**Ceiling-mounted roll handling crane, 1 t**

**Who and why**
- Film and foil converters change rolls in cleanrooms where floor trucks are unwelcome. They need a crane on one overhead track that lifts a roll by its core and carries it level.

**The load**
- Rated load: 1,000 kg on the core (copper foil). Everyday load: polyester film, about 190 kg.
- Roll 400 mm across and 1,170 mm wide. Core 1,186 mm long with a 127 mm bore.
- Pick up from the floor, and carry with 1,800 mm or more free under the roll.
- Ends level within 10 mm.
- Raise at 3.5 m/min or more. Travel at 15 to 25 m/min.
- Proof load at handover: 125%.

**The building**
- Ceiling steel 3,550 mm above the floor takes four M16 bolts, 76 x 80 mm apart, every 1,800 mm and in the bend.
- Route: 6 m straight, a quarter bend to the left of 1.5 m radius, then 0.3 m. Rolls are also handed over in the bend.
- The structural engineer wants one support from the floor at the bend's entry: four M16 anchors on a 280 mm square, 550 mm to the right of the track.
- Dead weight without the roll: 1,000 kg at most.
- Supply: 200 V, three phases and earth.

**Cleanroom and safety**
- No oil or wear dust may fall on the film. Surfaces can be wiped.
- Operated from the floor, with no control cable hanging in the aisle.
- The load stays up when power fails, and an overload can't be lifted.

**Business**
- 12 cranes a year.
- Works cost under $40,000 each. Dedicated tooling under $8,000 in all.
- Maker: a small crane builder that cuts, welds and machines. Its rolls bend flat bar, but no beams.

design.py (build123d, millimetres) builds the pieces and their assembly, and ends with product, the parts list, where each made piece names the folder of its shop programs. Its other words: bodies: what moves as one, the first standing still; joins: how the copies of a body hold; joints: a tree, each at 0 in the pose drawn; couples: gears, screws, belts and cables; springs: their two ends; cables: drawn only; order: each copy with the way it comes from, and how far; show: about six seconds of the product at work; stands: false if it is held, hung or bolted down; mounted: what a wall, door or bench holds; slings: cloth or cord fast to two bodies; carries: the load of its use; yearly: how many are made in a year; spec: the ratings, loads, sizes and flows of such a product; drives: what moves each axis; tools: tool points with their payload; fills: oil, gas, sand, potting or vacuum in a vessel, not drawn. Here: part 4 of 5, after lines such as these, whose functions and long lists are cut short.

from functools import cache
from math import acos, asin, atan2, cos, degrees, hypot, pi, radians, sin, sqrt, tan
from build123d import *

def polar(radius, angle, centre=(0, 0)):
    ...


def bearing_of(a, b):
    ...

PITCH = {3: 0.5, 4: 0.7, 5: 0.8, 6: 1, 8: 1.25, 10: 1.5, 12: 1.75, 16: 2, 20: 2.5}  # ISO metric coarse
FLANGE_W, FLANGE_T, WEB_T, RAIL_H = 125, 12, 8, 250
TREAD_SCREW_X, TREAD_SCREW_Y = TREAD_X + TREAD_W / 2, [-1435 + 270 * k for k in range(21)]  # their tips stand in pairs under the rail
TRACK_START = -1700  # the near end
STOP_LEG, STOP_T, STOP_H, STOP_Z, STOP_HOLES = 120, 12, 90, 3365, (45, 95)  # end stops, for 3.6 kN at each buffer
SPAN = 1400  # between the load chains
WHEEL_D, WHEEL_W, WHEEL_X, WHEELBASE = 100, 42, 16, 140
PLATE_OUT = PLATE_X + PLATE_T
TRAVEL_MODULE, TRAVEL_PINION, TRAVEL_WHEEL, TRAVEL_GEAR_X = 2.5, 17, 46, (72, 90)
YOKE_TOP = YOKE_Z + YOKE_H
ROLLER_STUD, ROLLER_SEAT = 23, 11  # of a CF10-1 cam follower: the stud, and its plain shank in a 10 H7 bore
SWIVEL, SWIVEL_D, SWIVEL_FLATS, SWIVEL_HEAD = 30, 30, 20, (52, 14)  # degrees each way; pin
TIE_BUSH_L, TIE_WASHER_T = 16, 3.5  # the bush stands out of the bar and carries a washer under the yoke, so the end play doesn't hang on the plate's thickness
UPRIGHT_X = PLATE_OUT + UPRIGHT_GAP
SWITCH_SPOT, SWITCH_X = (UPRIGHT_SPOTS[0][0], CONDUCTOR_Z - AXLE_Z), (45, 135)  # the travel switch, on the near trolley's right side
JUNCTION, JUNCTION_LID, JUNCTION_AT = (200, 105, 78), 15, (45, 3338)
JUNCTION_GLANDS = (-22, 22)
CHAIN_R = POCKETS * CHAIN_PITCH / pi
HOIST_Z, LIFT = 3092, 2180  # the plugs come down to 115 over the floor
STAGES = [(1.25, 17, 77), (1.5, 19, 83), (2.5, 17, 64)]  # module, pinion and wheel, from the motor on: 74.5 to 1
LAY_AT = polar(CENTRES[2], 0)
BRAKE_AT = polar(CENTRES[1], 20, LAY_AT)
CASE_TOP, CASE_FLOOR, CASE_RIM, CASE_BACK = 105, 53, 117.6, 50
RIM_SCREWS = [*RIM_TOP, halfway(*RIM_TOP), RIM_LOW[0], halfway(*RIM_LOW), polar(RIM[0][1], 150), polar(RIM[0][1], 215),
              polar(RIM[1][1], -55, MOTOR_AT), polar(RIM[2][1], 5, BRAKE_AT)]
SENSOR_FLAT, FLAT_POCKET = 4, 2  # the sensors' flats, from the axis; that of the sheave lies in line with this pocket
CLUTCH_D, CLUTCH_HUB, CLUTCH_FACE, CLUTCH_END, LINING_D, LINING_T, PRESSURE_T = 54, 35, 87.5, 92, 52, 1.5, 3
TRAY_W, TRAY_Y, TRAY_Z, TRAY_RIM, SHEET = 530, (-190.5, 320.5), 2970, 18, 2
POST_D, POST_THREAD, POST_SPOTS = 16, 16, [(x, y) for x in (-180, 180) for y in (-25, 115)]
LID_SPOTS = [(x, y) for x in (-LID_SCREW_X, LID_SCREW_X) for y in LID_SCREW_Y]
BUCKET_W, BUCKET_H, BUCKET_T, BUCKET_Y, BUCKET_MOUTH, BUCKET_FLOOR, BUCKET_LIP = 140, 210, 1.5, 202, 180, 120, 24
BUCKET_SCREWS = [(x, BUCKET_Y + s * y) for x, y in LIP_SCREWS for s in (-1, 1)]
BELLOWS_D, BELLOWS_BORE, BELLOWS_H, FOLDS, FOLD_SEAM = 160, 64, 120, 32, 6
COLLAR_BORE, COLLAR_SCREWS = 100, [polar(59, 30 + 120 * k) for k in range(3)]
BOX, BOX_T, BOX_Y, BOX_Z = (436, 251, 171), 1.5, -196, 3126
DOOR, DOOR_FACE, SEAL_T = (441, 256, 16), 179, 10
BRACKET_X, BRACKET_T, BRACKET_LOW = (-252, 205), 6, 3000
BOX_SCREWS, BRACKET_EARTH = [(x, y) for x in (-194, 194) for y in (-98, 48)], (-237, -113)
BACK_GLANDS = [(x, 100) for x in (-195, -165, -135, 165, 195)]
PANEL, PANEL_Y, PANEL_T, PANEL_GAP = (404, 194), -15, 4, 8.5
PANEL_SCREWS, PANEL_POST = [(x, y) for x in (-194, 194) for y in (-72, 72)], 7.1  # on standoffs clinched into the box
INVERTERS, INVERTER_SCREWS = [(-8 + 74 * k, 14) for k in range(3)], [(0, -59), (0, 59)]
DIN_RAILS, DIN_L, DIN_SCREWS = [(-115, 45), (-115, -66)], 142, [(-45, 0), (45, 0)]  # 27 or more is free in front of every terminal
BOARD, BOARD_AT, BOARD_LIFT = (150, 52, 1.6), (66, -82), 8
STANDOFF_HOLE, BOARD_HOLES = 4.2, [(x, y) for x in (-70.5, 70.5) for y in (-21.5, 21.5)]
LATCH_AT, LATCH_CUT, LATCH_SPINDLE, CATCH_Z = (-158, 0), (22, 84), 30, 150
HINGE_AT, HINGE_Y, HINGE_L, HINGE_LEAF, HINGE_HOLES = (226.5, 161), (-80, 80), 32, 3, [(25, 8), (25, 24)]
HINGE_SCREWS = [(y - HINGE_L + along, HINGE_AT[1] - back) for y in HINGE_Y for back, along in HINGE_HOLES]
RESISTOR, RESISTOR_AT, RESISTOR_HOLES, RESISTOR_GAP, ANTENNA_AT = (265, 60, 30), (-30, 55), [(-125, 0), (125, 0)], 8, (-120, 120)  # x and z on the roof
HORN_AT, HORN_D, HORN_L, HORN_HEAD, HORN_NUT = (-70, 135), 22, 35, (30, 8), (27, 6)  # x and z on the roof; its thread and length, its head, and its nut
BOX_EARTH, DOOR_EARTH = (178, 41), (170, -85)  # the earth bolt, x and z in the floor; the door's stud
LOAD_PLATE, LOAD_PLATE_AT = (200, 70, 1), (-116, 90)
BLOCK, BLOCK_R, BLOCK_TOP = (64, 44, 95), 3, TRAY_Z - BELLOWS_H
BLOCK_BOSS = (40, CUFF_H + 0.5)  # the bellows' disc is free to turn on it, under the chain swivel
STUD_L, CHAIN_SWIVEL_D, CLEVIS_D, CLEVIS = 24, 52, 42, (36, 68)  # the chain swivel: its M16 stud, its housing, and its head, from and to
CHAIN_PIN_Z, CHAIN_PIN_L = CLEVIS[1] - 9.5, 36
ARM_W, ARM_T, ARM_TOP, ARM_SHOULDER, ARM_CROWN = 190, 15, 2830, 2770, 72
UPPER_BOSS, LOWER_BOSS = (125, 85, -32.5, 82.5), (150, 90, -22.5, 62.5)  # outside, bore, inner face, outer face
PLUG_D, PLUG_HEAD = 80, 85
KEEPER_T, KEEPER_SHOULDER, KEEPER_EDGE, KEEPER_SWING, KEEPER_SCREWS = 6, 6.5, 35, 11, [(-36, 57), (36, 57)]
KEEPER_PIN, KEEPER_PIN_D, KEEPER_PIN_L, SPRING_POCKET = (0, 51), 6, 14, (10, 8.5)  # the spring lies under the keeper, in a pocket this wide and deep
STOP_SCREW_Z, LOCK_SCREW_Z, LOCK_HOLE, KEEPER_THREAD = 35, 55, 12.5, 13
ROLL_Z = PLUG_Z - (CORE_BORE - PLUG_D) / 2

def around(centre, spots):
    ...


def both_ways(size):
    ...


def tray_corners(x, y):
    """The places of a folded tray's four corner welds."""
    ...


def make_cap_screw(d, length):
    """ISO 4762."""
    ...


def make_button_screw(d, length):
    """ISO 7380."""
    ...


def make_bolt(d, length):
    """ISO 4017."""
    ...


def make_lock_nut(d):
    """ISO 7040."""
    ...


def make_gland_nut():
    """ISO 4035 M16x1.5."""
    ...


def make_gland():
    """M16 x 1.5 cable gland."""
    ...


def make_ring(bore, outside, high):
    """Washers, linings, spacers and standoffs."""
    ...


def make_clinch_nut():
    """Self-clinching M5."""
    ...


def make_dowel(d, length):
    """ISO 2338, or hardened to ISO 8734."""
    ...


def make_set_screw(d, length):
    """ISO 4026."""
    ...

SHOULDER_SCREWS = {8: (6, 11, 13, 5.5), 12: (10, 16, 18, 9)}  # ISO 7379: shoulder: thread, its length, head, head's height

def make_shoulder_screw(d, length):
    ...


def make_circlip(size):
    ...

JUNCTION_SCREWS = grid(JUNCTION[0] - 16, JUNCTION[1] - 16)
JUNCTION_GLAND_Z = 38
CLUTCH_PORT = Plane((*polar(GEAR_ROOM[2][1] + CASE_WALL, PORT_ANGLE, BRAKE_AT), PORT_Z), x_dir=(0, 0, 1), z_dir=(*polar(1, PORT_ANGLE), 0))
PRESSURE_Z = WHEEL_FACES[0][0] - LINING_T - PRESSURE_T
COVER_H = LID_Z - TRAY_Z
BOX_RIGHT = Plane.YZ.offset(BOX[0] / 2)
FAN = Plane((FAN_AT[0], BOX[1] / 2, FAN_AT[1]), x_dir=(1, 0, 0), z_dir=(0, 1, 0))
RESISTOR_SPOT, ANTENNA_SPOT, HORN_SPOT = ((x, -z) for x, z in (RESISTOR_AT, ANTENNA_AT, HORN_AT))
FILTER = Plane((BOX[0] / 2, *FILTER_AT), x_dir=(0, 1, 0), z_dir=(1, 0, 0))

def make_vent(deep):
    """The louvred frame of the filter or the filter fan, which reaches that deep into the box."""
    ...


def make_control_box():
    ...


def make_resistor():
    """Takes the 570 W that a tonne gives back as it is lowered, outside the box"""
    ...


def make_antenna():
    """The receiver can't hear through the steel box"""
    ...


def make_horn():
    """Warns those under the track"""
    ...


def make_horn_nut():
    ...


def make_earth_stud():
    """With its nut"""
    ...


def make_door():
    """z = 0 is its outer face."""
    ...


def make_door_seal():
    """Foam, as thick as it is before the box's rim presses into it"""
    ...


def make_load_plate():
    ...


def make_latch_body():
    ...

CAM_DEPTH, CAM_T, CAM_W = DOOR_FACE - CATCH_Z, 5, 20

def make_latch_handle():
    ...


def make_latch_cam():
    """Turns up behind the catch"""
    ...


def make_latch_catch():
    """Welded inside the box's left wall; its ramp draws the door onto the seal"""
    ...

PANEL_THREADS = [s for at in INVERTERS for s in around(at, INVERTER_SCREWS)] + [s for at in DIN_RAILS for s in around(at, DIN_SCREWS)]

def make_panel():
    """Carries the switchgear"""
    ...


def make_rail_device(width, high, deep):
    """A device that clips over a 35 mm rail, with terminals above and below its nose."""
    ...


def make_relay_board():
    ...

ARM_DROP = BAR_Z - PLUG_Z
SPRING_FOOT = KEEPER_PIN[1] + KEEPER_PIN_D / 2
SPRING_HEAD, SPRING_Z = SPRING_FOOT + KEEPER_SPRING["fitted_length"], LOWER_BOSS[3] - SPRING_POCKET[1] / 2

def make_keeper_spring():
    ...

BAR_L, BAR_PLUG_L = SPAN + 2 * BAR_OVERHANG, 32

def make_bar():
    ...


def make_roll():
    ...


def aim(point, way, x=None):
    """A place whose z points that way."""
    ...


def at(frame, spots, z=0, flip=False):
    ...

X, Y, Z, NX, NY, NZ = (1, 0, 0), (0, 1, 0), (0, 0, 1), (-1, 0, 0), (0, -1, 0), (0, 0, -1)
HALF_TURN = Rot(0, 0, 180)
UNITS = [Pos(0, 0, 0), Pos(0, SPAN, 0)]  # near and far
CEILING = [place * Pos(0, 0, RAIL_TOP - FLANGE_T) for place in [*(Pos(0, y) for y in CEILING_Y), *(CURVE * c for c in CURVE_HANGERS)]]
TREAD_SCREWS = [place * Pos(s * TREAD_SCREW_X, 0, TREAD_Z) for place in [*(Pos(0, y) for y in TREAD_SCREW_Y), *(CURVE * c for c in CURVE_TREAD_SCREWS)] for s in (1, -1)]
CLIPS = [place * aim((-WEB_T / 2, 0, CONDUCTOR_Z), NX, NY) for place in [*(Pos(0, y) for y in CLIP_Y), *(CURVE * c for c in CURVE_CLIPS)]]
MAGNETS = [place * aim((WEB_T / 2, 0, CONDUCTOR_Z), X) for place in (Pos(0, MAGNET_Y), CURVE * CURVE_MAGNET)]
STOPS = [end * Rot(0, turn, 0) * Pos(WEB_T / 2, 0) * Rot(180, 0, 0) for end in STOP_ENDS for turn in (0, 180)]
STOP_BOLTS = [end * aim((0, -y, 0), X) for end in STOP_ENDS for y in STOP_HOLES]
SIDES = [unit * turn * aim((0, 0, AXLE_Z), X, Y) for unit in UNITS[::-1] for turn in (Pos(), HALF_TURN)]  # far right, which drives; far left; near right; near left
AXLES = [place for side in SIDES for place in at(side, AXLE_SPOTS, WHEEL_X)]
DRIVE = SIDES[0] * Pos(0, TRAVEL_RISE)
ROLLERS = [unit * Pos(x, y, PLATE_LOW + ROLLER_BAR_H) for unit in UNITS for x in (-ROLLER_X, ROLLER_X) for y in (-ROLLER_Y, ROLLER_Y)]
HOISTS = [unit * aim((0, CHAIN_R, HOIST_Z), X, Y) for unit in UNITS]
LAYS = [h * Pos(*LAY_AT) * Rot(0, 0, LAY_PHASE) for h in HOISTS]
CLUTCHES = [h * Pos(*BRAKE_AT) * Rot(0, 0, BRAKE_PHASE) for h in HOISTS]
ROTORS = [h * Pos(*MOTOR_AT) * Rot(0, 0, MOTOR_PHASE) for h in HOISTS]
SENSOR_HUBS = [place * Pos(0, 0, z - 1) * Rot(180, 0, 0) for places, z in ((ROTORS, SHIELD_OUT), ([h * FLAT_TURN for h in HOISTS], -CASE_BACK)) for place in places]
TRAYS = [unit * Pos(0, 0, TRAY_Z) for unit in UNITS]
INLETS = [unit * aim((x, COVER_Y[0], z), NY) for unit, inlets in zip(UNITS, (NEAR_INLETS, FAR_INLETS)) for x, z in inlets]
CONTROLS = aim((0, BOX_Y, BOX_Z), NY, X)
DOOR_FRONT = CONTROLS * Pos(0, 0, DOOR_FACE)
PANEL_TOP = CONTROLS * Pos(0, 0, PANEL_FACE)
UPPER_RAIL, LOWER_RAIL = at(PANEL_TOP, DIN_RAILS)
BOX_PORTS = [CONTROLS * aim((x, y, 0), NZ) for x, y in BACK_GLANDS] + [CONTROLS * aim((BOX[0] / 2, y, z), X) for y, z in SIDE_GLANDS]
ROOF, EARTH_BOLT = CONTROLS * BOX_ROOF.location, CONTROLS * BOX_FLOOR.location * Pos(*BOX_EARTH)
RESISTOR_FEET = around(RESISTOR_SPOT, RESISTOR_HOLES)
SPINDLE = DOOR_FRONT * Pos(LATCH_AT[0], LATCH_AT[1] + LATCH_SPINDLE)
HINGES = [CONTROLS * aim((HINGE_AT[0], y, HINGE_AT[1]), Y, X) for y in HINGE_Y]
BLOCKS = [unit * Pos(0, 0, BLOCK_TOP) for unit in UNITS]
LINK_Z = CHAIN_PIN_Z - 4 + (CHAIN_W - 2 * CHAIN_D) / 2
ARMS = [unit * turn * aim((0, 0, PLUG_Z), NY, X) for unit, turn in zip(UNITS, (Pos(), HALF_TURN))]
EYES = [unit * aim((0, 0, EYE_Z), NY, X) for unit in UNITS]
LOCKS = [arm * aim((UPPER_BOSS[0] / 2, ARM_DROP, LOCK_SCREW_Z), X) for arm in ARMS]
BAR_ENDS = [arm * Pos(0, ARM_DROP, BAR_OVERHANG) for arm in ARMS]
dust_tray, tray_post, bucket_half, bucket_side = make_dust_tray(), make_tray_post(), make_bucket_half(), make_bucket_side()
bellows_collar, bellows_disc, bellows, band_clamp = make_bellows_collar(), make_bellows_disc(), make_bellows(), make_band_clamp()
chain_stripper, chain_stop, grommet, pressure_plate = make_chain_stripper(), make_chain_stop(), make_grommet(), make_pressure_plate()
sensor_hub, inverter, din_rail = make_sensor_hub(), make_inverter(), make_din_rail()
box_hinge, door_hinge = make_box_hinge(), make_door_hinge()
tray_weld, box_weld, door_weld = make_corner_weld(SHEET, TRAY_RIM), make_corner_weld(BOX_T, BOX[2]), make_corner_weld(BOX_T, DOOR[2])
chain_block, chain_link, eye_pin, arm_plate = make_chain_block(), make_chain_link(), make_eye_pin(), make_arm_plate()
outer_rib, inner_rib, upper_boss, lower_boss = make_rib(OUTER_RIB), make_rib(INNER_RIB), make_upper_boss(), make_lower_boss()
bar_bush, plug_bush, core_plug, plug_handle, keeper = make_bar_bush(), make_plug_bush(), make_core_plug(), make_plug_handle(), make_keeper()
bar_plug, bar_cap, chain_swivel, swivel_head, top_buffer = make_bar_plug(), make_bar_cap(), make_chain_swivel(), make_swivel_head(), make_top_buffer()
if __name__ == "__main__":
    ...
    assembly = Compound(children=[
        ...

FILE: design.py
        *[tray * Pos(x, y, COVER_H + BRACKET_T * (tray is TRAYS[0] and y < 0)) * make_button_screw(6, 16) for tray in TRAYS for x, y in POST_SPOTS + LID_SPOTS],  # Lid screw
        *[p * tray_post for tray in TRAYS for p in at(tray, POST_SPOTS, SHEET)],  # Tray post
        *[tray * dust_tray for tray in TRAYS],  # Dust tray
        *[place * p * tray_weld for place in TRAYS for p in tray_corners(both_ways(TRAY_W), TRAY_Y)],  # Tray weld
        *[p * make_cap_screw(6, 16) for tray in TRAYS for p in at(tray, POST_SPOTS, flip=True)],  # Tray screw
        *[place * make_gland() for place in INLETS],  # Cover gland
        *[place * Pos(0, 0, -SHEET - 8) * make_gland_nut() for place in INLETS],  # Cover gland nut
        *[p * make_clinch_nut() for tray in TRAYS for p in at(tray, BUCKET_SCREWS, SHEET)],  # Clinch nut
        *[tray * Pos(0, BUCKET_Y) * turn * bucket_half for tray in TRAYS for turn in (Pos(), HALF_TURN)],  # Bucket half
        *[tray * aim((x, BUCKET_Y, 0), X, Y) * bucket_side for tray in TRAYS for x in (-BUCKET_W / 2, BUCKET_W / 2 - BUCKET_T)],  # Bucket side
        *[p * make_cap_screw(5, 8) for tray in TRAYS for p in at(tray, BUCKET_SCREWS, -BUCKET_T, True)],  # Bucket screw
        *[tray * Pos(0, BUCKET_Y, BUCKET_T - BUCKET_H) * chain_stop for tray in TRAYS],  # Chain stop
        *[tray * bellows_collar for tray in TRAYS],  # Bellows collar
        *[p * make_cap_screw(5, 12) for tray in TRAYS for p in at(tray, COLLAR_SCREWS, SHEET)],  # Collar screw
        *[block * bellows for block in BLOCKS],  # Bellows
        *[block * Pos(0, 0, z) * Rot(0, 0, turn) * band_clamp for block in BLOCKS for z, turn in ((BELLOWS_H - 11.5, 150), (1.5, -65))],  # Band clamp

        CONTROLS * make_control_box(),  # Control box-1
        *[CONTROLS * p * box_weld for p in tray_corners(both_ways(BOX[0]), both_ways(BOX[1]))],  # Box weld
        *[place * make_gland() for place in BOX_PORTS],  # Box gland
        *[place * Pos(0, 0, -BOX_T - 8) * make_gland_nut() for place in BOX_PORTS],  # Box gland nut
        *[p * make_button_screw(6, 8) for p in at(CONTROLS, BOX_SCREWS, BOX_T)],  # Box screw
        CONTROLS * Pos(*BRACKET_EARTH) * make_cap_screw(6, 6),  # Bracket earth screw-1
        *[p * make_ring(5, PANEL_POST, BOX_T + PANEL_GAP) for p in at(CONTROLS, PANEL_SCREWS)],  # Panel spacer
        PANEL_TOP * Pos(0, 0, -PANEL_T) * make_panel(),  # Panel-1
        *[p * make_cap_screw(5, 12) for p in at(PANEL_TOP, PANEL_SCREWS)],  # Panel screw
        *[p * inverter for p in at(PANEL_TOP, INVERTERS[:2])],  # Hoist inverter
        PANEL_TOP * Pos(*INVERTERS[2]) * inverter,  # Travel inverter-1
        *[p * din_rail for p in at(PANEL_TOP, DIN_RAILS)],  # DIN rail
        *[p * make_button_screw(4, 8) for spots, z in ((PANEL_THREADS[:6], 3), (PANEL_THREADS[6:], 1)) for p in at(PANEL_TOP, spots, z)],  # Device screw
        UPPER_RAIL * Pos(-42.5, 0) * make_rail_device(54, 82, 76),  # Breaker-1
        UPPER_RAIL * Pos(8, 0) * make_rail_device(45, 76, 90),  # Contactor-1
        UPPER_RAIL * Pos(49, 0) * make_rail_device(35, 88, 66),  # Radio receiver-1
        LOWER_RAIL * Pos(-19, 0) * make_rail_device(103, 62, 58),  # Power supply-1
        LOWER_RAIL * Pos(52.5, 0) * make_rail_device(36, 58, 48),  # Terminal strip-1
        *[p * make_ring(3, STANDOFF_HOLE, BOARD_LIFT + PANEL_T) for p in at(PANEL_TOP, around(BOARD_AT, BOARD_HOLES), -PANEL_T)],  # Standoff
        PANEL_TOP * Pos(*BOARD_AT, BOARD_LIFT) * make_relay_board(),  # Relay board-1
        *[p * make_button_screw(3, 6) for p in at(PANEL_TOP, around(BOARD_AT, BOARD_HOLES), BOARD_LIFT + BOARD[2])],  # Board screw
        CONTROLS * Pos(BOX_T - BOX[0] / 2, LATCH_SPINDLE, CATCH_Z) * make_latch_catch(),  # Latch catch-1
        *[place * Pos(0, 0, -HINGE_L) * box_hinge for place in HINGES],  # Box hinge
        *[p * make_clinch_nut() for p in at(CONTROLS * BOX_RIGHT.location, HINGE_SCREWS, -BOX_T, True)],  # Hinge nut
        *[p * make_button_screw(5, 10) for p in at(CONTROLS * BOX_RIGHT.location, HINGE_SCREWS, HINGE_LEAF)],  # Hinge screw
        CONTROLS * FAN.location * make_vent(26),  # Filter fan-1
        CONTROLS * FILTER.location * make_vent(10),  # Inlet filter-1
        *[p * make_clinch_nut() for p in at(ROOF, RESISTOR_FEET, -BOX_T, True)],  # Resistor nut
        *[p * make_ring(6.4, 12, RESISTOR_GAP) for p in at(ROOF, RESISTOR_FEET)],  # Resistor spacer
        ROOF * Pos(*RESISTOR_SPOT, RESISTOR_GAP) * make_resistor(),  # Braking resistor-1
        *[p * make_cap_screw(5, 16) for p in at(ROOF, RESISTOR_FEET, RESISTOR_GAP + 3)],  # Resistor screw
        ROOF * Pos(*ANTENNA_SPOT) * make_antenna(),  # Antenna-1
        ROOF * Pos(*ANTENNA_SPOT, -BOX_T - 8) * make_gland_nut(),  # Antenna nut-1
        ROOF * Pos(*HORN_SPOT) * make_horn(),  # Horn-1
        ROOF * Pos(*HORN_SPOT, -BOX_T - HORN_NUT[1]) * make_horn_nut(),  # Horn nut-1
        EARTH_BOLT * Pos(0, 0, -BOX_T) * Rot(180, 0, 0) * make_bolt(6, 25),  # Earth bolt-1
        EARTH_BOLT * make_lock_nut(6),  # Earth nut-1
        DOOR_FRONT * Pos(*DOOR_EARTH, -BOX_T) * Rot(180, 0, 0) * make_earth_stud(),  # Door earth stud-1
        *[place * door_hinge for place in HINGES],  # Door hinge
        DOOR_FRONT * Rot(180, 0, 0) * make_door(),  # Door-1
        *[DOOR_FRONT * Rot(180, 0, 0) * p * door_weld for p in tray_corners(both_ways(DOOR[0]), both_ways(DOOR[1]))],  # Door weld
        DOOR_FRONT * Pos(0, 0, -BOX_T - SEAL_T) * make_door_seal(),  # Door seal-1
        DOOR_FRONT * Pos(*LOAD_PLATE_AT) * make_load_plate(),  # Load plate-1
        DOOR_FRONT * Pos(*LATCH_AT) * make_latch_body(),  # Latch body-1
        SPINDLE * make_latch_handle(),  # Latch handle-1
        SPINDLE * Pos(0, 0, -CAM_DEPTH - CAM_T) * make_latch_cam(),  # Latch cam-1
        SPINDLE * Pos(0, 0, -CAM_DEPTH - CAM_T - 1.6) * make_ring(6.4, 12, 1.6),  # Cam washer-1
        SPINDLE * Pos(0, 0, -CAM_DEPTH - CAM_T - 1.6) * Rot(180, 0, 0) * make_button_screw(6, 12),  # Cam screw-1

        *[block * chain_block for block in BLOCKS],  # Chain block
        *[block * Pos(0, 0, LINK_Z) * chain_link for block in BLOCKS],  # Chain link
        *[block * aim((-CHAIN_PIN_L / 2, 0, CHAIN_PIN_Z), X) * make_dowel(8, CHAIN_PIN_L) for block in BLOCKS],  # Chain pin
        *[block * bellows_disc for block in BLOCKS],  # Bellows disc
        *[block * chain_swivel for block in BLOCKS],  # Chain swivel
        *[block * swivel_head for block in BLOCKS],  # Swivel head
        *[block * Pos(0, 0, CLEVIS[1]) * top_buffer for block in BLOCKS],  # Top buffer
        *[place * eye_pin for place in EYES],  # Eye pin

        *[place * Pos(0, 0, -BLOCK[1] / 2 - 1.5) * make_circlip(20) for place in EYES],  # Eye circlip
        *[arm * arm_plate for arm in ARMS],  # Arm plate
        *[arm * Pos(0, ARM_DROP) * upper_boss for arm in ARMS],  # Upper boss
        *[arm * lower_boss for arm in ARMS],  # Lower boss
        *[arm * aim((0, 0, ARM_T / 2), X, Y) * outer_rib for arm in ARMS],  # Outer rib
        *[arm * aim((0, 0, -ARM_T / 2), NX, Y) * inner_rib for arm in ARMS],  # Inner rib
        *[arm * Pos(0, ARM_DROP) * bar_bush for arm in ARMS],  # Bar bush
        *[arm * plug_bush for arm in ARMS],  # Plug bush
        *[arm * core_plug for arm in ARMS],  # Core plug
        *[arm * Pos(0, 0, PLUG_HEAD) * plug_handle for arm in ARMS],  # Plug handle
        *[arm * aim((LOWER_BOSS[0] / 2, 0, STOP_SCREW_Z), X) * make_set_screw(12, 40) for arm in ARMS],  # Plug stop screw
        *[place * make_set_screw(12, 30) for place in LOCKS],  # Bar lock screw
        *[arm * Pos(0, 0, LOWER_BOSS[3]) * keeper for arm in ARMS],  # Keeper
        *[p * make_shoulder_screw(8, KEEPER_SHOULDER) for arm in ARMS for p in at(arm, KEEPER_SCREWS, LOWER_BOSS[3] + KEEPER_SHOULDER)],  # Keeper screw
        *[arm * Pos(*KEEPER_PIN, LOWER_BOSS[3] + KEEPER_T - KEEPER_PIN_L) * make_dowel(KEEPER_PIN_D, KEEPER_PIN_L) for arm in ARMS],  # Keeper pin
        *[arm * aim((0, SPRING_FOOT, SPRING_Z), Y) * make_keeper_spring() for arm in ARMS],  # Keeper spring
        BAR_ENDS[0] * Pos(0, 0, -BAR_L) * make_bar(),  # Bar-1
        *[end * bar_plug for end in BAR_ENDS],  # Bar plug
        *[end * bar_cap for end in BAR_ENDS],  # Bar cap
        aim((0, SPAN / 2, ROLL_Z), Y) * make_roll(),  # Roll-1
    ])


# ================================================================ the product
STEEL, STAINLESS, GEAR_STEEL, ALLOY = "mild steel S235", "stainless steel 304", "case-hardening steel 16MnCr5", "alloy steel 42CrMo4"
CAST, ALUMINIUM, ACETAL = "aluminium A356", "aluminium 6061-T6", "acetal (POM)"
RAIL_PAINT, CREAM, YELLOW, POLISHED = "#d4d6d6 paint", "#e2dfcc paint", "#e0d488 paint", "stainless steel"


def thread(d, start, end, male=False, pitch=None):
    return {"male": male, "d": d, "pitch": pitch or PITCH[d], "from": list(start), "to": list(end)}


def made(material, finish, *names, **more):
    return {name: {"folder": name.lower().replace(" ", "_"), "material": material, "finish": finish, **more} for name in names}


def bought(what, *names, **more):
    return {name: {"bought": what, **more} for name in names}


def shoulder_thread(d, length):
    size, reach, _, _ = SHOULDER_SCREWS[d]
    return [thread(size, (0, 0, -length), (0, 0, -length - reach), True)]


PIECES = {
    **made(STEEL, RAIL_PAINT, "Column foot", "Column", "Cantilever", "Cantilever plate", "Fish plate", "Flange", "Top flange", "Web", "Curved flange", "Curved top flange", "Curved web"),
    **made("structural steel S355", RAIL_PAINT, "End stop"),
    **made("structural steel S355", CREAM, "Drop stop"),
    **made(STAINLESS, POLISHED, "Tread", "Outer tread", "Inner tread", "Wheel", "Geared wheel"),
    **made(STEEL, CREAM, "Drive plate", "Side plate", "Yoke", "Roller bar", "Tow spacer", "Upright spacer", "Collector upright", "Far upright", "Switch bracket", "Box bracket"),
    **made("PA12", "light grey plastic", "Gear guard"),
    **made(STEEL, YELLOW, "Tow beam"),
    **made(STEEL, "dark grey paint", "Tie bar"),
    **made(ALLOY, "zinc steel", "Axle", "Swivel pin"),
    **made("phosphor bronze", "bronze", "Swivel bush"),
    **made("phosphor bronze", "#4a3a28 bronze", "Bar bush", "Plug bush"),
    **made(CAST, "aluminium", "Gear case", "Chain case", "Gear cover"),
    **made(ALUMINIUM, "aluminium", "Motor frame", "End shield", "Bellows collar", "Bellows disc"),
    **made(GEAR_STEEL, "steel", "Travel pinion", "Load sheave", "Output wheel", "Layshaft", "Lay wheel", "Brake shaft", "Clutch wheel", "Motor shaft"),
    **made("steel C45", "steel", "Pressure plate", "Chain stripper"),
    **made("steel C45", "steel", "Clutch hub", threads=[thread(CLUTCH_HUB, (0, 0, CASE_FLOOR + 1), (0, 0, PRESSURE_Z - 1), True, 1.5)]),
    **made(ACETAL, "white plastic", "Right chain guide", "Left chain guide"),
    **made("rubber NBR", "black rubber", "Gear gasket"),
    **made("foam", "black rubber", "Door seal"),
    **made(STAINLESS, POLISHED, "Near cover", "Far cover", "Dust tray", "Tray post", "Bucket half", "Bucket side", "Control box", "Door", "Latch catch", "Latch cam",
           "Chain block", "Eye pin", "Arm plate", "Upper boss", "Lower boss", "Outer rib", "Inner rib", "Core plug", "Plug handle", "Keeper", "Keeper spring", "Bar"),
    **made(STAINLESS, POLISHED, "Bar plug", threads=[thread(20, (0, 0, 0), (0, 0, -BAR_PLUG_L))]),
    **made(STAINLESS, POLISHED, "Bar cap", threads=[thread(20, (0, 0, -5), (0, 0, -28), True)]),
    **made(STEEL, "zinc steel", "Panel", "Rail shim"),
    **made("aluminium 5052-H32", "#1448a8 paint", "Load plate"),
    **made("FR4", "green", "Relay board"),

    # Screws that show are A2-70, the others 8.8. Each that has no lock nut or locking washer, each bar cap and each chain swivel is set in thread locker.
    **bought("ISO4017 M16x40", "Ceiling bolt"),
    **bought("ISO4017 M16x55", "Cantilever bolt"),
    **bought("ISO4017 M12x50", "Stop bolt"),
    **bought("ISO4017 M6x25", "Earth bolt"),
    **bought("ISO4017 M12x35", "Frame bolt"),
    **bought("ISO4762 M8x100", "Tow screw"),
    **bought("ISO4762 M8x70", "Case screw"),
    **bought("ISO4762 M8x45", "Upright screw"),
    **bought("ISO4762 M8x25", "Drop stop screw"),
    **bought("ISO4762 M8x20", "Travel motor screw"),
    **bought("ISO4762 M8x16", "Bracket screw"),
    **bought("ISO4762 M6x70", "Brake screw"),
    **bought("ISO4762 M6x50", "Cleat screw"),
    **bought("ISO4762 M6x30", "Shield screw"),
    **bought("ISO4762 M6x25", "Cover screw", "Frame screw"),
    **bought("thread-forming screw for plastics 6x25, socket head", "Guard screw", material="steel", finish="zinc steel", threads=[thread(6, (0, 0, 0), (0, 0, -25), True, -2.5)]),
    **bought("ISO4762 M6x16", "Collector screw", "Tray screw"),
    **bought("ISO4762 M6x14", "Clip screw"),
    **bought("ISO4762 M6x8", "Rail earth screw", "Trolley earth screw"),
    **bought("ISO4762 M6x6", "Bracket earth screw"),
    **bought("ISO4762 M5x20", "Switch screw"),
    **bought("ISO4762 M5x16", "Resistor screw"),
    **bought("ISO4762 M5x12", "Connector screw", "Collar screw", "Panel screw"),
    **bought("ISO4762 M5x8", "Bucket screw", "Case earth screw"),
    **bought("ISO4762 M4x20", "Junction screw", "Encoder screw"),
    **bought("ISO10642 M8x25", "Fish screw"),
    **bought("ISO10642 M4x16", "Tread screw"),
    **bought("ISO4026 M4x6", "Hub screw"),
    **bought("ISO7380 M6x16", "Lid screw"),
    **bought("ISO7380 M6x12", "Cam screw"),
    **bought("ISO7380 M6x8", "Box screw"),
    **bought("ISO7380 M5x10", "Hinge screw", "Holder screw"),
    **bought("ISO7380 M4x8", "Device screw"),
    **bought("ISO7380 M3x6", "Board screw"),
    **bought("ISO4026 M12x40", "Plug stop screw"),
    **bought("ISO4026 M12x30", "Bar lock screw"),
    **bought("ISO4026 M6x16", "Stator screw"),
    **bought("ISO4032 M16", "Axle nut"),
    **bought("ISO7040 M12", "Stop nut"),
    **bought("ISO7040 M16", "Cantilever nut"),
    **bought("ISO7040 M6", "Earth nut"),
    **bought("ISO4035 M16x1.5", "Cover gland nut", "Box gland nut", "Switch nut", "Antenna nut"),
    **bought("wedge-locking washer pair M16, 17x30.7x3.4", "Axle washer", material="steel", finish="zinc steel"),
    **bought("ISO7089 M6", "Cam washer"),
    **bought("CLINCH M5", "Clinch nut", "Hinge nut", "Resistor nut", material="stainless steel 420", finish=POLISHED),  # hardened, the kind for stainless sheet
    **bought("STANDOFF M3x12", "Standoff"),
    **bought("STANDOFF M5x10", "Panel spacer", material="stainless steel 420", finish=POLISHED),  # hardened, the kind for stainless sheet
    **bought("GLAND M16", "Junction gland", "Cover gland", "Box gland"),
    **bought("ISO2338 10x30", "Frame dowel"),
    **{name: {"bought": f"hardened dowel pin ISO 8734 8x{length}", "material": "bearing steel 100Cr6", "finish": "steel"} for name, length in (
        ("Swivel stop", 40), ("Chain pin", CHAIN_PIN_L), ("Swivel finger", 32))},
    **bought("ISO2338 8x24", "Case dowel"),
    **bought("ISO2338 6x70", "Stripper pin"),
    **bought("ISO2338 6x20", "Cover dowel"),
    **bought("ISO2338 6x14", "Keeper pin"),
    **bought("BEARING 6204", "Wheel bearing inner", "Wheel bearing outer", "Shaft bearing inner", "Shaft bearing outer"),  # all bearings have C3 play
    **bought("BEARING 6205", "Motor bearing inner", "Motor bearing outer"),
    **bought("ball bearing 6207-2RS 35x72x17", "Sheave bearing inner", material="steel", finish="steel", grams=90),
    **bought("ball bearing 6207-2RS 35x72x17", "Sheave bearing outer", material="steel", finish="steel", grams=200),
    **bought("shoulder screw ISO 7379 12x55 M10, 12.9", "Suspension screw", material="steel", finish="blackened steel", threads=shoulder_thread(12, 55)),
    **bought("stainless eye bolt DIN 580 M8", "Eye bolt", material=STAINLESS, finish=POLISHED, threads=[thread(8, (0, 0, 0), (0, 0, -13), True)]),
    **bought(f"flanged polymer plain bearing 30x34x{TIE_BUSH_L}", "Tie bush", material=ACETAL, finish="dark grey plastic"),
    **bought(f"polymer thrust washer 30.5x42x{TIE_WASHER_T}", "Tie washer", material=ACETAL, finish="dark grey plastic"),
    **bought("cable cleat 36x30x40 for two cables of 10", "Cable cleat", material="PA6", finish="#8a5a2b plastic"),
    **bought("cable tie 4.8 x 140", "Cable tie", material="PA6", finish="white plastic", flexible=True),
    **bought("stainless shoulder screw 8x6.5 M6", "Keeper screw", material=STAINLESS, finish=POLISHED, threads=shoulder_thread(8, KEEPER_SHOULDER)),
    **bought("parallel key DIN 6885 A 10x8x36", "Sheave key", material="steel", finish="steel"),
    **bought("parallel key DIN 6885 A 8x7x18", "Lay key", material="steel", finish="steel"),
    **bought("parallel key DIN 6885 A 6x6x28", "Clutch key", material="steel", finish="steel"),
    **bought("parallel key DIN 6885 A 5x5x25", "Brake key", material="steel", finish="steel"),
    **bought("parallel key DIN 6885 A 5x5x16", "Travel key", material="steel", finish="steel"),
    **{name: {"bought": f"circlip DIN {norm} {size}", "material": "spring steel", "finish": "blackened steel", "flexible": True} for name, norm, size in (
        ("Pinion circlip", 471, 16), ("Brake circlip", 471, 16), ("Axle circlip", 471, 20), ("Lay circlip", 471, 25), ("Tie circlip", 471, 30),
        ("Sheave circlip", 471, 32), ("Wheel circlip", 472, 47))},
    **bought("stainless circlip DIN 471 20", "Eye circlip", material="stainless spring steel 301", finish=POLISHED, flexible=True),
    **{name: {"bought": f"shaft seal DIN 3760 A {size}x7", "material": "rubber NBR", "finish": "black rubber"} for name, size in (
        ("Sheave seal", "35x55"), ("Motor seal", "25x40"), ("Brake seal", "18x35"))},
    **bought("spacer sleeve 6.4x12x8", "Resistor spacer", material="steel", finish="zinc steel"),
    **bought("rubber buffer 40x30 M8", "Buffer", material="rubber NR", finish="black rubber", threads=[thread(8, (0, 0, 0), (0, 0, -STOP_T), True)]),
    **bought("insulated conductor rail, 4 poles, 60 A", "Conductor rail", material="PVC", finish="#e8401c plastic"),
    **bought("insulated conductor rail, 4 poles, 60 A", "Conductor bar", material="copper", finish="copper"),
    **bought("hanger clip for conductor rail", "Conductor clip", material="PA6", finish="dark grey plastic"),
    **bought("end feed clamp for conductor rail, 60 A", "Feed box", material="PVC", finish="dark grey plastic", grams=250),
    **bought("end cap for conductor rail, with its clamp", "Conductor cap", material="PVC", finish="dark grey plastic"),
    **bought("bistable magnetic switch M16x1.5 x 90, 24 V 1 A, range 40", "Travel switch", material="brass", finish="nickel", grams=90,
             threads=[thread(16, (0, 0, SWITCH_X[0]), (0, 0, SWITCH_X[1]), True, 1.5)]),
    **bought("actuating magnet 30x16 with M6 stud: one with its north pole outward (near end), one with its south pole (far end)", "Limit magnet",
             material="steel", finish="zinc steel", threads=[thread(6, (0, 0, 0), (0, 0, -WEB_T), True)]),
    **bought("current collector, 4 poles, 30 A, with swivelling shoes", "Collector", material="PA6", finish="black plastic", grams=700,
             threads=[thread(6, (-UPRIGHT_X, 0, z), (14 - UPRIGHT_X, 0, z)) for z in (-27, 27)]),
    **bought("stainless cam follower 26 x 12, M10x1.25", "Roller stud", material=STAINLESS, finish=POLISHED, threads=[thread(10, (0, 0, -ROLLER_SEAT), (0, 0, -ROLLER_STUD), True, 1.25)]),
    **bought("stainless cam follower 26 x 12, M10x1.25", "Guide roller", material=STAINLESS, finish=POLISHED),
    **bought("geared brake motor 200 V 0.4 kW, 8.25:1, 172 rpm, 20 N m", "Travel motor", material="aluminium", finish=CREAM, grams=10800),
    **bought("geared brake motor 200 V 0.4 kW, 8.25:1, 172 rpm, 20 N m", "Travel motor shaft", material="steel", finish="steel", grams=180),
    **bought("die-cast terminal box 200x105x93 with terminals", "Junction box", material="aluminium", finish=CREAM, grams=750,
             threads=[thread(4, (x, y, JUNCTION[2]), (x, y, JUNCTION[2] - 12)) for x, y in JUNCTION_SCREWS]
             + [thread(16, (JUNCTION[0] / 2, y, JUNCTION_GLAND_Z), (JUNCTION[0] / 2 - 4, y, JUNCTION_GLAND_Z), pitch=1.5) for y in JUNCTION_GLANDS]),
    **bought("die-cast terminal box 200x105x93 with terminals", "Junction terminals", material="PA6", finish="grey plastic", grams=120),
    **bought("die-cast terminal box lid 200x105", "Junction lid", material="aluminium", finish=CREAM, grams=300),
    **bought("frameless induction motor 125x90, 4 poles, 200 V 0.9 kW, 6 N m, with thermostats", "Stator", material="steel", finish="dark grey paint", grams=4900),
    **bought("frameless induction motor 125x90, 4 poles, 200 V 0.9 kW, 6 N m, with thermostats", "Winding", material="copper", finish="copper", grams=650),
    **bought("frameless induction motor 125x90, 4 poles, 200 V 0.9 kW, 6 N m, with thermostats", "Rotor", material="steel", finish="steel", grams=2500),
    **bought("rubber grommet for a 12 hole, bore 7", "Lead grommet", material="rubber NBR", finish="black rubber"),
    **bought("spring-applied brake 24 V 40 W, 32 N m", "Brake", material="steel", finish="zinc steel", grams=4600),
    **bought("spring-applied brake 24 V 40 W, 32 N m", "Brake disc", material="steel", finish="dark grey paint", grams=400),
    **bought("hexagon hub 32 x 28, bore 16, for the brake", "Brake hub", material="steel", finish="steel"),
    **bought("hollow-shaft incremental encoder 58, 24 V, 1024 lines", "Encoder", material="aluminium", finish="black paint", grams=200),
    **bought("hollow-shaft incremental encoder 58, 24 V, 1024 lines", "Encoder hub", material="steel", finish="steel", grams=40, threads=[thread(4, (10, 0, 4), (SENSOR_FLAT, 0, 4))]),
    **bought("geared cam limit switch 12:1, 4 contacts 24 V 2 A, with absolute encoder", "Limit switch", material="PA6", finish="yellow plastic", grams=300),
    **bought("geared cam limit switch 12:1, 4 contacts 24 V 2 A, with absolute encoder", "Limit switch hub", material="steel", finish="steel", grams=40, threads=[thread(4, (10, 0, 4), (SENSOR_FLAT, 0, 4))]),
    **bought("keyed plug-in connector block, 28 poles, 400 V 10 A", "Hoist connector", material="PA6", finish="grey plastic", grams=90),
    **bought("sintered bronze friction disc 52x35.5x1.5, for running in oil", "Clutch lining", material="sintered bronze", finish="bronze"),
    **bought("disc spring DIN 2093 C 71x36x2", "Disc spring", material="spring steel", finish="blackened steel"),
    **bought("slit wave spring 47x40, gripping the bore of a 6204, 150 N", "Wave washer", material="spring steel", finish="blackened steel", grams=2),
    **bought("self-locking shaft nut M35x1.5", "Clutch nut", material="steel", finish="zinc steel", threads=[thread(CLUTCH_HUB, (0, 0, 0), (0, 0, 8), pitch=1.5)]),
    **bought("closed expansion chamber 100 ml, M12x1.5, with its sealing edge", "Expansion chamber", material="aluminium", finish="aluminium", grams=90, threads=[thread(12, (0, 0, 0), (0, 0, -9), True, 1.5)]),
    **bought("screw plug M12x1.5 with captive seal", "Oil plug", material="steel", finish="zinc steel", threads=[thread(12, (0, 0, 0), (0, 0, -9), True, 1.5)]),
    **bought("taper screw plug DIN 906 M12x1.5, with sealant", "Port plug", material="steel", finish="zinc steel", threads=[thread(12, (0, 0, 0), (0, 0, -10), True, 1.5)]),
    **bought("load chain 7.1x21 EN 818-7, nickel plated", "Chain link", material="steel", finish="steel"),
    **bought("ball-bearing chain swivel 1 t, M16 stud, for 7.1 chain", "Chain swivel", material="steel", finish="nickel",
             threads=[thread(16, (0, 0, BLOCK_BOSS[1]), (0, 0, BLOCK_BOSS[1] - STUD_L), True)]),
    **bought("ball-bearing chain swivel 1 t, M16 stud, for 7.1 chain", "Swivel head", material="steel", finish="nickel"),
    **bought("hollow polyurethane buffer 52x28x55, 95 Shore A, for 7.1 load chain", "Top buffer", material="TPU", finish="black rubber"),
    **bought("clamp-on end stop for 7.1 load chain", "Chain stop", material="PA6", finish="black plastic", grams=120),
    **bought("stitched round bellows 160/64, 80 to 2400 long, with clamp cuffs", "Bellows", material="fabric", finish="#7f9684 fabric", grams=650),
    **bought("worm-drive band clamp 130-150", "Band clamp", material=STAINLESS, finish=POLISHED, flexible=True),
    **bought("vector inverter 200 V 1.1 kW 6 A, with encoder input, CANopen, safe torque off, 24 V back-up and brake chopper", "Hoist inverter", material="PC", finish="dark grey plastic", grams=1300),
    **bought("inverter 200 V 0.4 kW 3 A, with CANopen, safe torque off and 24 V back-up", "Travel inverter", material="PC", finish="dark grey plastic", grams=1000),
    **bought("aluminium-clad braking resistor 400 W 100 ohm, with thermal switch", "Braking resistor", material="aluminium", finish="aluminium", grams=750),
    **bought("puck antenna 2.4 GHz, M16x1.5", "Antenna", material="ASA", finish="black plastic", grams=60, threads=[thread(16, (0, 0, 0), (0, 0, -12), True, 1.5)]),
    **bought("panel sounder M22x1.5, 24 V 20 mA, 95 dB(A) at 1 m, IP65, to 85 C", "Horn", material="PA6", finish="black plastic", grams=25,
             threads=[thread(HORN_D, (0, 0, 0), (0, 0, -HORN_L), True, 1.5)]),
    **bought("polyamide lock nut M22x1.5", "Horn nut", material="PA6", finish="black plastic", threads=[thread(HORN_D, (0, 0, 0), (0, 0, HORN_NUT[1]), pitch=1.5)]),
    **bought("stainless weld stud M5x10 with nut", "Door earth stud", material=STAINLESS, finish=POLISHED),
    **bought("TIG filler wire ER308L", "Tray weld", "Box weld", "Door weld", material=STAINLESS, finish=POLISHED),
    **bought("top-hat rail EN 60715 35x7.5, 142 long", "DIN rail", material="steel", finish="zinc steel"),
    **bought("circuit breaker 3 poles 16 A, with rail clip", "Breaker", material="PA6", finish="white plastic", grams=360),
    **bought("contactor 4 poles 25 A with mirror contact, coil 24 V with varistor, with rail clip", "Contactor", material="PA6", finish="grey plastic", grams=500),
    **bought("enclosed power supply 103x62, 200 V to 24 V 150 W, with rail clip", "Power supply", material="aluminium", finish="aluminium", grams=310),
    **bought("radio control receiver 24 V, CANopen, two monitored stop relays (category 3), with rail clip", "Radio receiver", material="PC", finish="yellow plastic", grams=250),
    **bought("hand-held radio transmitter, six keys and latching stop button, with its cells", "Transmitter", material="PC", finish="yellow plastic", grams=330),
    **bought("wall holder for the radio transmitter", "Transmitter holder", material="PA6", finish="black plastic"),
    **bought("terminal strip 6 poles 32 A with earth and rail clip", "Terminal strip", material="PA6", finish="grey plastic", grams=90),
    **bought("filter fan 24 V 3 W, 78x78, with fine filter and panel clip", "Filter fan", material="ABS", finish="grey plastic", grams=130),
    **bought("inlet filter 78x78 with panel clip", "Inlet filter", material="ABS", finish="grey plastic", grams=40),
    **bought("stainless enclosure hinge 10x64", "Box hinge", "Door hinge", material=STAINLESS, finish=POLISHED),
    **bought("quarter-turn lever latch 28x92 with panel clip", "Latch body", material="zinc", finish="chrome"),
    **bought("quarter-turn lever latch 28x92 with panel clip", "Latch handle", material="zinc", finish="chrome", threads=[thread(6, (0, 0, 0.2 - CAM_DEPTH - CAM_T), (0, 0, 14 - CAM_DEPTH - CAM_T))]),
    **bought("roll of polyester film 400 x 1170 on its core", "Roll", material="PET", finish="#c9cbcc paint", grams=190000, prop=True),
}

BODIES, JOINS, JOINTS, COUPLES, SPRINGS = {"track": []}, [], [], [], []


def of(name, unit=0, each=1):
    """That unit's copies of a piece."""
    return [f"{name}-{unit * each + k + 1}" for k in range(each)]


def put(body, copies, way, travel, to=None, how=None):
    """One step of the order. The copies belong to that body, and may be joined to another copy."""
    BODIES.setdefault(body, []).extend(copies)
    JOINS.extend([copy, other, how] for copy in copies for other in to or [])
    return {"put": copies, "from": list(way), "travel": travel}


def group(name, *steps):
    return {"group": name, "steps": list(steps)}


def bring(name, way, travel):
    return {"put": ["@" + name], "from": list(way), "travel": travel}


def together(*steps):
    return {**steps[0], "put": [copy for step in steps for copy in step["put"]]}


def fit_bearing(name, number, shaft_body, housing_body, way, travel, shaft=None, wheel=None):
    """The ring that turns is pressed onto its shaft or into its wheel, on the bench and by that ring; the other one slides into place."""
    return together(put(shaft_body, [f"{name} inner-{number}"], way, travel, shaft, "press"), put(housing_body, [f"{name} outer-{number}"], way, travel, wheel, "press"))


def back(way):
    return tuple(-v for v in way)


def joint(name, kind, on, moves, place, axis, span=None, **more):
    JOINTS.append({"name": name, "type": kind, "on": on, "moves": moves, "at": list(place.position), "axis": list(axis), **({"range": list(span)} if span else {}), **more})


def facing(place):
    return tuple(Plane(place).z_dir)


def track_steps():
    t = "track"
    inward, screws, on_straight = (-sqrt(0.5), -sqrt(0.5), 0), of("Tread screw", 0, len(TREAD_SCREWS)), 2 * len(TREAD_SCREW_Y)
    straight = group("straight",  # each rail is welded and painted before its treads go on
                     put(t, ["Flange-1"], Z, 50), put(t, ["Web-1"], Z, 50, ["Flange-1"], "weld"), put(t, ["Top flange-1"], Z, 50, ["Web-1"], "weld"),
                     put(t, ["Tread-1"], X, 80), put(t, ["Tread-2"], NX, 80), put(t, screws[:on_straight], Z, 30))
    curve = group("curve", put(t, ["Curved flange-1"], Z, 50), put(t, ["Curved web-1"], Z, 50, ["Curved flange-1"], "weld"), put(t, ["Curved top flange-1"], Z, 50, ["Curved web-1"], "weld"),
                  put(t, ["Outer tread-1"], back(inward), 120), put(t, ["Inner tread-1"], inward, 120),
                  *({**put(t, screws[on_straight + n::2], Z, 30), "path": [[0, 0, 30], [way, way, 0]]} for n, way in enumerate((100, -100))))
    steps = [put(t, ["Column foot-1"], Z, 50), put(t, ["Column-1"], Z, 50, ["Column foot-1"], "weld"),
             put(t, ["Cantilever-1"], Z, 50, ["Column-1"], "weld"), put(t, ["Cantilever plate-1"], NZ, 50, ["Cantilever-1"], "weld"),
             curve, put(t, ["Rail shim-1"], NZ, 30), bring("curve", NZ, 300), put(t, of("Cantilever bolt", 0, 4), NZ, 70), put(t, of("Cantilever nut", 0, 4), Z, 40),
             straight, bring("straight", NY, 100), put(t, ["Fish plate-1"], X, 80), put(t, ["Fish plate-2"], NX, 80), put(t, of("Fish screw", 0, 4), X, 80), put(t, of("Fish screw", 1, 4), NX, 80),
             put(t, of("Ceiling bolt", 0, 4 * len(CEILING)), NZ, 60),
             put(t, ["Transmitter holder-1"], NY, 30), put(t, of("Holder screw", 0, 2), NY, 30), put(t, ["Transmitter-1"], Z, 150, ["Transmitter holder-1"], "rests")]
    for k, place in enumerate(CLIPS):
        steps += [put(t, of("Conductor clip", k), facing(place), 80), put(t, of("Clip screw", k), facing(place), 80)]
    steps += [put(t, ["Rail earth screw-1"], NX, 20), *(put(t, of("Limit magnet", k), facing(place), 20) for k, place in enumerate(MAGNETS))]
    return steps + [together(put(t, ["Conductor rail-1"], inward, 120, of("Conductor clip", 0, len(CLIPS)), "clamp"), put(t, of("Conductor bar", 0, 4), inward, 120))]


def track_end_steps():
    t, steps = "track", []
    for k, place in enumerate(STOPS):
        steps += [group(f"stop {k + 1}", put(t, of("End stop", k), Z, 60), put(t, of("Buffer", k), facing(place * aim((0, 0, 0), NY)), 30)),
                  bring(f"stop {k + 1}", facing(place * aim((0, 0, 0), X)), 80)]
    for k in (0, 1):
        way = facing(STOP_BOLTS[2 * k])
        steps += [put(t, of("Stop bolt", k, 2), way, 60), put(t, of("Stop nut", k, 2), back(way), 30)]
    return steps + [put(t, ["Feed box-1"], NY, 60, ["Conductor rail-1"], "clamp"), put(t, ["Conductor cap-1"], NX, 60, ["Conductor rail-1"], "clamp")]


def side_steps(n):
    """A side plate with its two wheels."""
    c, out, plate = "carrier", facing(SIDES[n]), f"Side plate-{n}" if n else "Drive plate-1"
    steps = []
    for w in (2 * n, 2 * n + 1):
        body, copy = f"wheel {w + 1}", f"Wheel-{w - 1}" if n else f"Geared wheel-{w + 1}"
        steps.append(group(body, put(body, [copy], out, 80),
                           *(fit_bearing("Wheel bearing", 2 * w + b, c, body, back(out), 50, wheel=[copy]) for b in (2, 1)),
                           put(body, of("Wheel circlip", w), back(out), 20), put(c, of("Axle", w), out, 90), put(c, of("Axle circlip", w), back(out), 20)))
        joint(body, "hinge", c, body, AXLES[w] * Pos(0, 0, WHEEL_W / 2), X)
    guard = [] if n else [put(c, ["Gear guard-1"], back(out), 90), put(c, of("Guard screw", 0, 2) + ["Trolley earth screw-1"], out, 30)]
    return [*steps, group(f"side {n + 1}", put(c, [plate], out, 30), *(bring(f"wheel {w + 1}", back(out), 60) for w in (2 * n, 2 * n + 1)),
                          put(c, of("Axle washer", n, 2), out, 40), put(c, of("Axle nut", n, 2), out, 40), *guard)]


def trolley_steps(k):
    c, hoist = "carrier", f"hoist {'AB'[k]}"
    sides = ((2 - 2 * k, X), (3 - 2 * k, NX))
    steps = [step for n, _ in sides for step in side_steps(n)]
    frame = [put(c, of("Yoke", k), Z, 60), put(c, of("Swivel bush", k), Z, 70, of("Yoke", k), "press"), put(c, of("Swivel stop", k, 2), Z, 30, of("Yoke", k), "press"),
             bring(f"swivel pin {k + 1}", Z, 150)]
    steps.append(group(f"swivel pin {k + 1}", put(hoist, of("Swivel pin", k), Z, 50), put(hoist, of("Swivel finger", k), X, 30, of("Swivel pin", k), "press")))
    for n, out in sides:
        frame += [put(c, of("Frame dowel", n), out, 30, of("Yoke", k), "press"), bring(f"side {n + 1}", out, 120)]
    for n, way in ((2 * k, NY), (2 * k + 1, Y)):
        rollers = []
        for r in (4 * k + n % 2, 4 * k + n % 2 + 2):
            body = f"guide roller {r + 1}"
            rollers.append(together(put(c, of("Roller stud", r), Z, 30), put(body, of("Guide roller", r), Z, 30)))
            joint(body, "hinge", c, body, ROLLERS[r] * Pos(0, 0, 8), Z)
        steps.append(group(f"roller bar {n + 1}", put(c, of("Roller bar", n), Z, 80), *rollers))
        frame.append(bring(f"roller bar {n + 1}", way, 60))
    frame += [put(c, of("Frame bolt", n, 4), out, 50) for n, out in sides]
    for n, way in ((2 * k, NY), (2 * k + 1, Y)):
        frame += [put(c, of("Drop stop", n), way, 30), put(c, of("Drop stop screw", n, 2), way, 40)]
    frame += [put(c, of("Upright spacer", k, 4), NX, 40), put(c, [("Collector upright-1", "Far upright-1")[k]], NX, 30), put(c, of("Upright screw", 2 * k, 2), NX, 60),
              put(c, of("Junction box", k) + of("Junction terminals", k), NX, 30), put(c, of("Upright screw", 2 * k + 1, 2), NX, 100),
              put(c, of("Junction gland", k, 2), NY, 30), put(c, of("Junction lid", k), NX, 30), put(c, of("Junction screw", k, 4), NX, 30)]
    if k == 0:
        frame += [put(c, ["Collector-1"], Z, 120), put(c, of("Collector screw", 0, 2), NX, 30), bring("travel switch", X, 100), put(c, of("Bracket screw", 0, 2), X, 30)]
        steps.append(group("travel switch", put(c, ["Switch bracket-1"], X, 30), put(c, ["Travel switch-1"], X, 100), put(c, ["Switch nut-1"], NX, 70), put(c, ["Switch nut-2"], X, 40)))
    else:
        p = "travel pinion"
        steps.append(group("gearmotor", together(put(c, ["Travel motor-1"], X, 50), put(p, ["Travel motor shaft-1"], X, 50)),
                           put(p, ["Travel key-1"], Y, 60, ["Travel motor shaft-1"], "press"), put(p, ["Travel pinion-1"], NX, 40), put(p, ["Pinion circlip-1"], NX, 20)))
        frame += [bring("gearmotor", X, 60), put(c, of("Travel motor screw", 0, 4), X, 30),
                  put(c, of("Tow spacer", 0, 2), NY, 30), put(c, ["Tow beam-1"], NY, 30), put(c, of("Tow screw", 0, 2), NY, 110), put(c, ["Cable cleat-1"], NX, 30), put(c, ["Cleat screw-1"], NX, 60)]
        joint(p, "hinge", c, p, DRIVE * Pos(0, 0, PLATE_OUT), X)
        COUPLES.extend([{"follows": "wheel 1", "drive": "travel", "ratio": -360 / (pi * WHEEL_D), "between": ["Geared wheel-1", "Tread-1"], "friction": True},
                        {"follows": p, "drive": "wheel 1", "ratio": -TRAVEL_WHEEL / TRAVEL_PINION, "between": ["Travel pinion-1", "Geared wheel-1"]},
                        {"follows": "wheel 2", "drive": p, "ratio": -TRAVEL_PINION / TRAVEL_WHEEL, "between": ["Geared wheel-2", "Travel pinion-1"]}])
    return [*steps, group(f"trolley {k + 1}", *frame), bring(f"trolley {k + 1}", NY, k * SPAN - TRACK_START + 300)]

def hoist_steps(k):
    u = "AB"[k]
    h, sheave, lay, clutch, motor = (f"{name} {u}" for name in ("hoist", "sheave", "layshaft", "brake shaft", "motor"))
    case, cover, shaft = of("Gear case", k), of("Gear cover", k), of("Motor shaft", k)
    radial = lambda place: facing(place * aim((0, 0, 0), X))
    joint(f"swivel {u}", "hinge", "carrier", h, UNITS[k] * Pos(0, 0, YOKE_TOP), Z, (-SWIVEL, SWIVEL))
    joint(sheave, "hinge", h, sheave, HOISTS[k], X, (0, degrees(LIFT / CHAIN_R)))
    for body, place, driver, stage, pair in ((lay, LAYS[k], sheave, 2, ("Layshaft", "Output wheel")), (clutch, CLUTCHES[k], lay, 1, ("Brake shaft", "Lay wheel")),
                                             (motor, ROTORS[k], clutch, 0, ("Motor shaft", "Clutch wheel"))):
        joint(body, "hinge", h, body, place * Pos(0, 0, CASE_FLOOR), X)
        COUPLES.append({"follows": body, "drive": driver, "ratio": -STAGES[stage][2] / STAGES[stage][1], "between": [of(name, k)[0] for name in pair]})
    return [
        group(f"chain case {u}", put(h, of("Chain case", k), X, 60), put(h, of("Motor frame", k), NX, 30), put(h, of("Frame screw", k, 4), X, 70)),
        group(f"stripper {u}", put(h, of("Chain stripper", k), NZ, 50), put(h, of("Stripper pin", k, 2), NX, 50, of("Chain stripper", k), "press")),
        group(sheave, put(sheave, of("Load sheave", k), X, 50), bring(f"stripper {u}", NZ, 60), put(h, of("Right chain guide", k), X, 120), put(h, of("Left chain guide", k), NX, 80),
              fit_bearing("Sheave bearing", 2 * k + 1, sheave, h, X, 90, of("Load sheave", k)), fit_bearing("Sheave bearing", 2 * k + 2, sheave, h, NX, 50, of("Load sheave", k))),
        # Rotor and stator are shrunk onto shaft and frame on the bench; being one bought unit, they go in together
        group(motor, put(motor, shaft, NX, 50), together(put(h, of("Stator", k), NX, 200, of("Motor frame", k), "press"), put(h, of("Winding", k, 2), NX, 200), put(motor, of("Rotor", k), NX, 200, shaft, "press")),
              fit_bearing("Motor bearing", k + 1, motor, h, X, 80, shaft), fit_bearing("Shaft bearing", 5 * k + 5, motor, h, NX, 60, shaft)),
        group(f"clutch {u}", put(clutch, of("Clutch hub", k), NX, 50), put(clutch, of("Clutch lining", 2 * k), NX, 50), put(clutch, of("Clutch wheel", k), NX, 50),
              put(clutch, of("Clutch lining", 2 * k + 1), NX, 50), put(clutch, of("Pressure plate", k), NX, 50),
              put(clutch, of("Disc spring", 2 * k), NX, 50), put(clutch, of("Disc spring", 2 * k + 1), NX, 50), put(clutch, of("Clutch nut", k), NX, 30)),
        group(clutch, put(clutch, of("Brake shaft", k), X, 50), put(clutch, of("Clutch key", k), radial(CLUTCHES[k]), 30, of("Brake shaft", k), "press"), bring(f"clutch {u}", NX, 70),
              fit_bearing("Shaft bearing", 5 * k + 2, clutch, h, NX, 30, of("Brake shaft", k)), fit_bearing("Shaft bearing", 5 * k + 4, clutch, h, X, 90, of("Brake shaft", k))),
        group(lay, put(lay, of("Layshaft", k), X, 50), put(lay, of("Lay key", k), radial(LAYS[k]), 30, of("Layshaft", k), "press"),
              put(lay, of("Lay wheel", k), X, 50), put(lay, of("Lay circlip", k), X, 30),
              fit_bearing("Shaft bearing", 5 * k + 1, lay, h, NX, 30, of("Layshaft", k)), fit_bearing("Shaft bearing", 5 * k + 3, lay, h, X, 30, of("Layshaft", k))),
        # The three wheels overlap each other's bearings, so they are meshed on the bench and lowered into the case as a set.
        group(f"gears {u}", put(sheave, of("Output wheel", k), X, 80), bring(lay, Y, 70), bring(clutch, (0, *polar(1, bearing_of(LAY_AT, BRAKE_AT))), 70)),
        group(f"end shield {u}", put(h, of("End shield", k), NX, 50), put(h, of("Wave washer", k), X, 30, of("End shield", k), "press")),
        group(h,
              put(h, case, X, 50), put(h, of("Sheave seal", k) + of("Motor seal", k), X, 100, case, "press"), bring(sheave, NX, 130),
              put(h, of("Case dowel", k, 2), NX, 30, case, "press"), bring(f"chain case {u}", NX, 90), put(h, of("Case screw", k, 5), NX, 230), bring(motor, NX, 310),
              put(h, of("Stator screw", k), NY, 18), put(h, of("Lead grommet", k), NY, 18, of("Motor frame", k), "press"),
              bring(f"end shield {u}", NX, 60), put(h, of("Shield screw", k, 4), NX, 40),
              together(put(h, of("Encoder", k), NX, 40), put(motor, of("Encoder hub", k), NX, 40)), put(h, of("Encoder screw", k, 2), NX, 50), put(motor, of("Hub screw", k), radial(SENSOR_HUBS[k]), 90),
              together(put(h, of("Limit switch", k), NX, 40), put(sheave, of("Limit switch hub", k), NX, 40)), put(h, of("Switch screw", k, 2), NX, 100), put(sheave, of("Hub screw", k + 2), radial(SENSOR_HUBS[k + 2]), 110),
              put(h, of("Hoist connector", k), NX, 40), put(h, of("Connector screw", k, 2) + of("Case earth screw", k), NX, 90),
              {**put(sheave, of("Sheave key", k), Y, 20, of("Load sheave", k), "press"), "path": [[0, 20, 0], [80, 0, 0]]},
              bring(f"gears {u}", X, 100), put(sheave, of("Sheave circlip", k), X, 30), put(h, of("Port plug", k), facing(HOISTS[k] * CLUTCH_PORT.location), 30),
              put(h, of("Cover dowel", k, 2), X, 30, case, "press"), put(h, of("Gear gasket", k), X, 80),
              put(h, cover, X, 90), put(h, of("Cover screw", k, len(RIM_SCREWS)), X, 60), put(h, of("Expansion chamber", k) + of("Oil plug", k), X, 40),
              put(h, of("Brake seal", k), X, 60, cover, "press"), put(clutch, of("Brake key", k), radial(CLUTCHES[k]), 30, of("Brake shaft", k), "press"),
              put(clutch, of("Brake hub", k), X, 50), put(clutch, of("Brake circlip", k), X, 30),
              together(put(h, of("Brake", k), X, 60), put(clutch, of("Brake disc", k), X, 60)), put(h, of("Brake screw", k, 3), X, 80),
              put(h, [("Near cover-1", "Far cover-1")[k]], Z, 250), *([] if k else [bring("controls", Z, 260)]),
              put(h, of("Tray post", k, 4), NZ, 240), put(h, of("Lid screw", k, 8), Z, 30),
              put(h, of("Cover gland", k, 2), NY, 30), {**put(h, of("Cover gland nut", k, 2), Y, 20), "path": [[0, 20, 0], [0, 0, -150]]}),
        bring(h, NZ, 100), put(h, of("Suspension screw", k), NX, 260),
        group(f"bucket {u}", put(h, of("Bucket half", 2 * k), Y, 30), put(h, of("Bucket half", 2 * k + 1), NY, 30, of("Bucket half", 2 * k), "weld"),
              *(put(h, of("Bucket side", 2 * k + n), way, 30, of("Bucket half", k, 2), "weld") for n, way in enumerate((NX, X)))),
        group(f"tray {u}", put(h, of("Dust tray", k), Z, 50), put(h, of("Tray weld", k, 4), NZ, 30, of("Dust tray", k), "weld"),
              put(h, of("Clinch nut", k, 4), Z, 250, of("Dust tray", k), "press"), bring(f"bucket {u}", NZ, 30),
              put(h, of("Chain stop", k), Z, 460), put(h, of("Bucket screw", k, 4), NZ, 240), put(h, of("Bellows collar", k), NZ, 30), put(h, of("Collar screw", k, 3), Z, 250)),
        bring(f"tray {u}", NZ, 260), put(h, of("Tray screw", k, 4), NZ, 30)]


def control_steps():
    h, d, box, behind = "hoist A", "door", ["Control box-1"], len(BACK_GLANDS)
    glands, nuts = (of(name, 0, len(BOX_PORTS)) for name in ("Box gland", "Box gland nut"))
    joint("door", "hinge", h, d, HINGES[0], Z, (0, 100), after={"latch": 90}, holds_by=["Latch cam-1", "Latch catch-1"])
    joint("latch", "hinge", d, "latch", SPINDLE, NY, (0, 90))
    return [
        group("panel", put(h, ["Panel-1"], NY, 30), put(h, of("Standoff", 0, 4), Y, 30, ["Panel-1"], "press"), put(h, of("DIN rail", 0, 2), NY, 30),
              put(h, of("Device screw", 0, 10)[6:], NY, 30),
              *(put(h, [f"{name}-1"], NX, 160, [f"DIN rail-{rail}"], "clamp") for name, rail in (("Radio receiver", 1), ("Contactor", 1), ("Breaker", 1), ("Terminal strip", 2), ("Power supply", 2))),
              put(h, of("Hoist inverter", 0, 2) + ["Travel inverter-1"], NY, 130), put(h, of("Device screw", 0, 6), NY, 140),
              put(h, ["Relay board-1"], NY, 140), put(h, of("Board screw", 0, 4), NY, 140)),
        group("door", put(d, ["Door-1"], NY, 30), put(d, of("Door weld", 0, 4), NY, 30, ["Door-1"], "weld"),
              *(together(put(h, of("Box hinge", k), X, 30), put(d, of("Door hinge", k), X, 30, ["Door-1"], "weld")) for k in (0, 1)),
              put(d, ["Door earth stud-1"], Y, 30, ["Door-1"], "weld"), put(d, ["Door seal-1"], Y, 30, ["Door-1"], "glue"), put(d, ["Load plate-1"], NY, 30, ["Door-1"], "glue"),
              together(put(d, ["Latch body-1"], NY, 50, ["Door-1"], "clamp"), put("latch", ["Latch handle-1"], NY, 50)),
              put("latch", ["Latch cam-1"], Y, 30), put("latch", ["Cam washer-1"], Y, 30), put("latch", ["Cam screw-1"], Y, 30)),
        group("control box", put(h, box, NY, 30), put(h, of("Box weld", 0, 4), Y, 180, box, "weld"), put(h, ["Latch catch-1"], NY, 60, box, "weld"),
              put(h, of("Hinge nut", 0, 4), NX, 30, box, "press"), put(h, of("Resistor nut", 0, 2), NZ, 30, box, "press"), put(h, of("Panel spacer", 0, 4), Y, 30, box, "press"),
              put(h, glands[:behind], Y, 30), put(h, glands[behind:], X, 30),
              {**put(h, nuts[:behind], NY, 20), "path": [[0, -20, 0], [0, -170, 0]]}, {**put(h, nuts[behind:], NX, 20), "path": [[-20, 0, 0], [0, -170, 0]]},
              put(h, ["Earth bolt-1"], Z, 30), put(h, ["Earth nut-1"], NZ, 30)),
        group("fitted box", put(h, ["Box bracket-1"], Z, 50), put(h, ["Bracket earth screw-1"], NY, 30), bring("control box", NY, 60), put(h, of("Box screw", 0, 4), NY, 190),
              bring("panel", NY, 190), put(h, of("Panel screw", 0, 4), NY, 190),
              put(h, ["Filter fan-1"], Z, 40, box, "clamp"), put(h, ["Inlet filter-1"], X, 30, box, "clamp"), put(h, ["Antenna-1"], Z, 30), put(h, ["Antenna nut-1"], NZ, 15),
              put(h, ["Horn-1"], Z, 50), put(h, ["Horn nut-1"], NZ, 40),
              put(h, of("Resistor spacer", 0, 2), Z, 30), put(h, ["Braking resistor-1"], Z, 30), put(h, of("Resistor screw", 0, 2), Z, 30)),
        group("controls", bring("door", NY, 60), {**bring("fitted box", Y, 60), "aside": {copy: [0, -11.5, 0] for copy in BODIES["latch"]}},
              put(h, of("Hinge screw", 0, 4), X, 30))]


UNLOCKED = 18 * 360  # turns a lock screw out of its boss
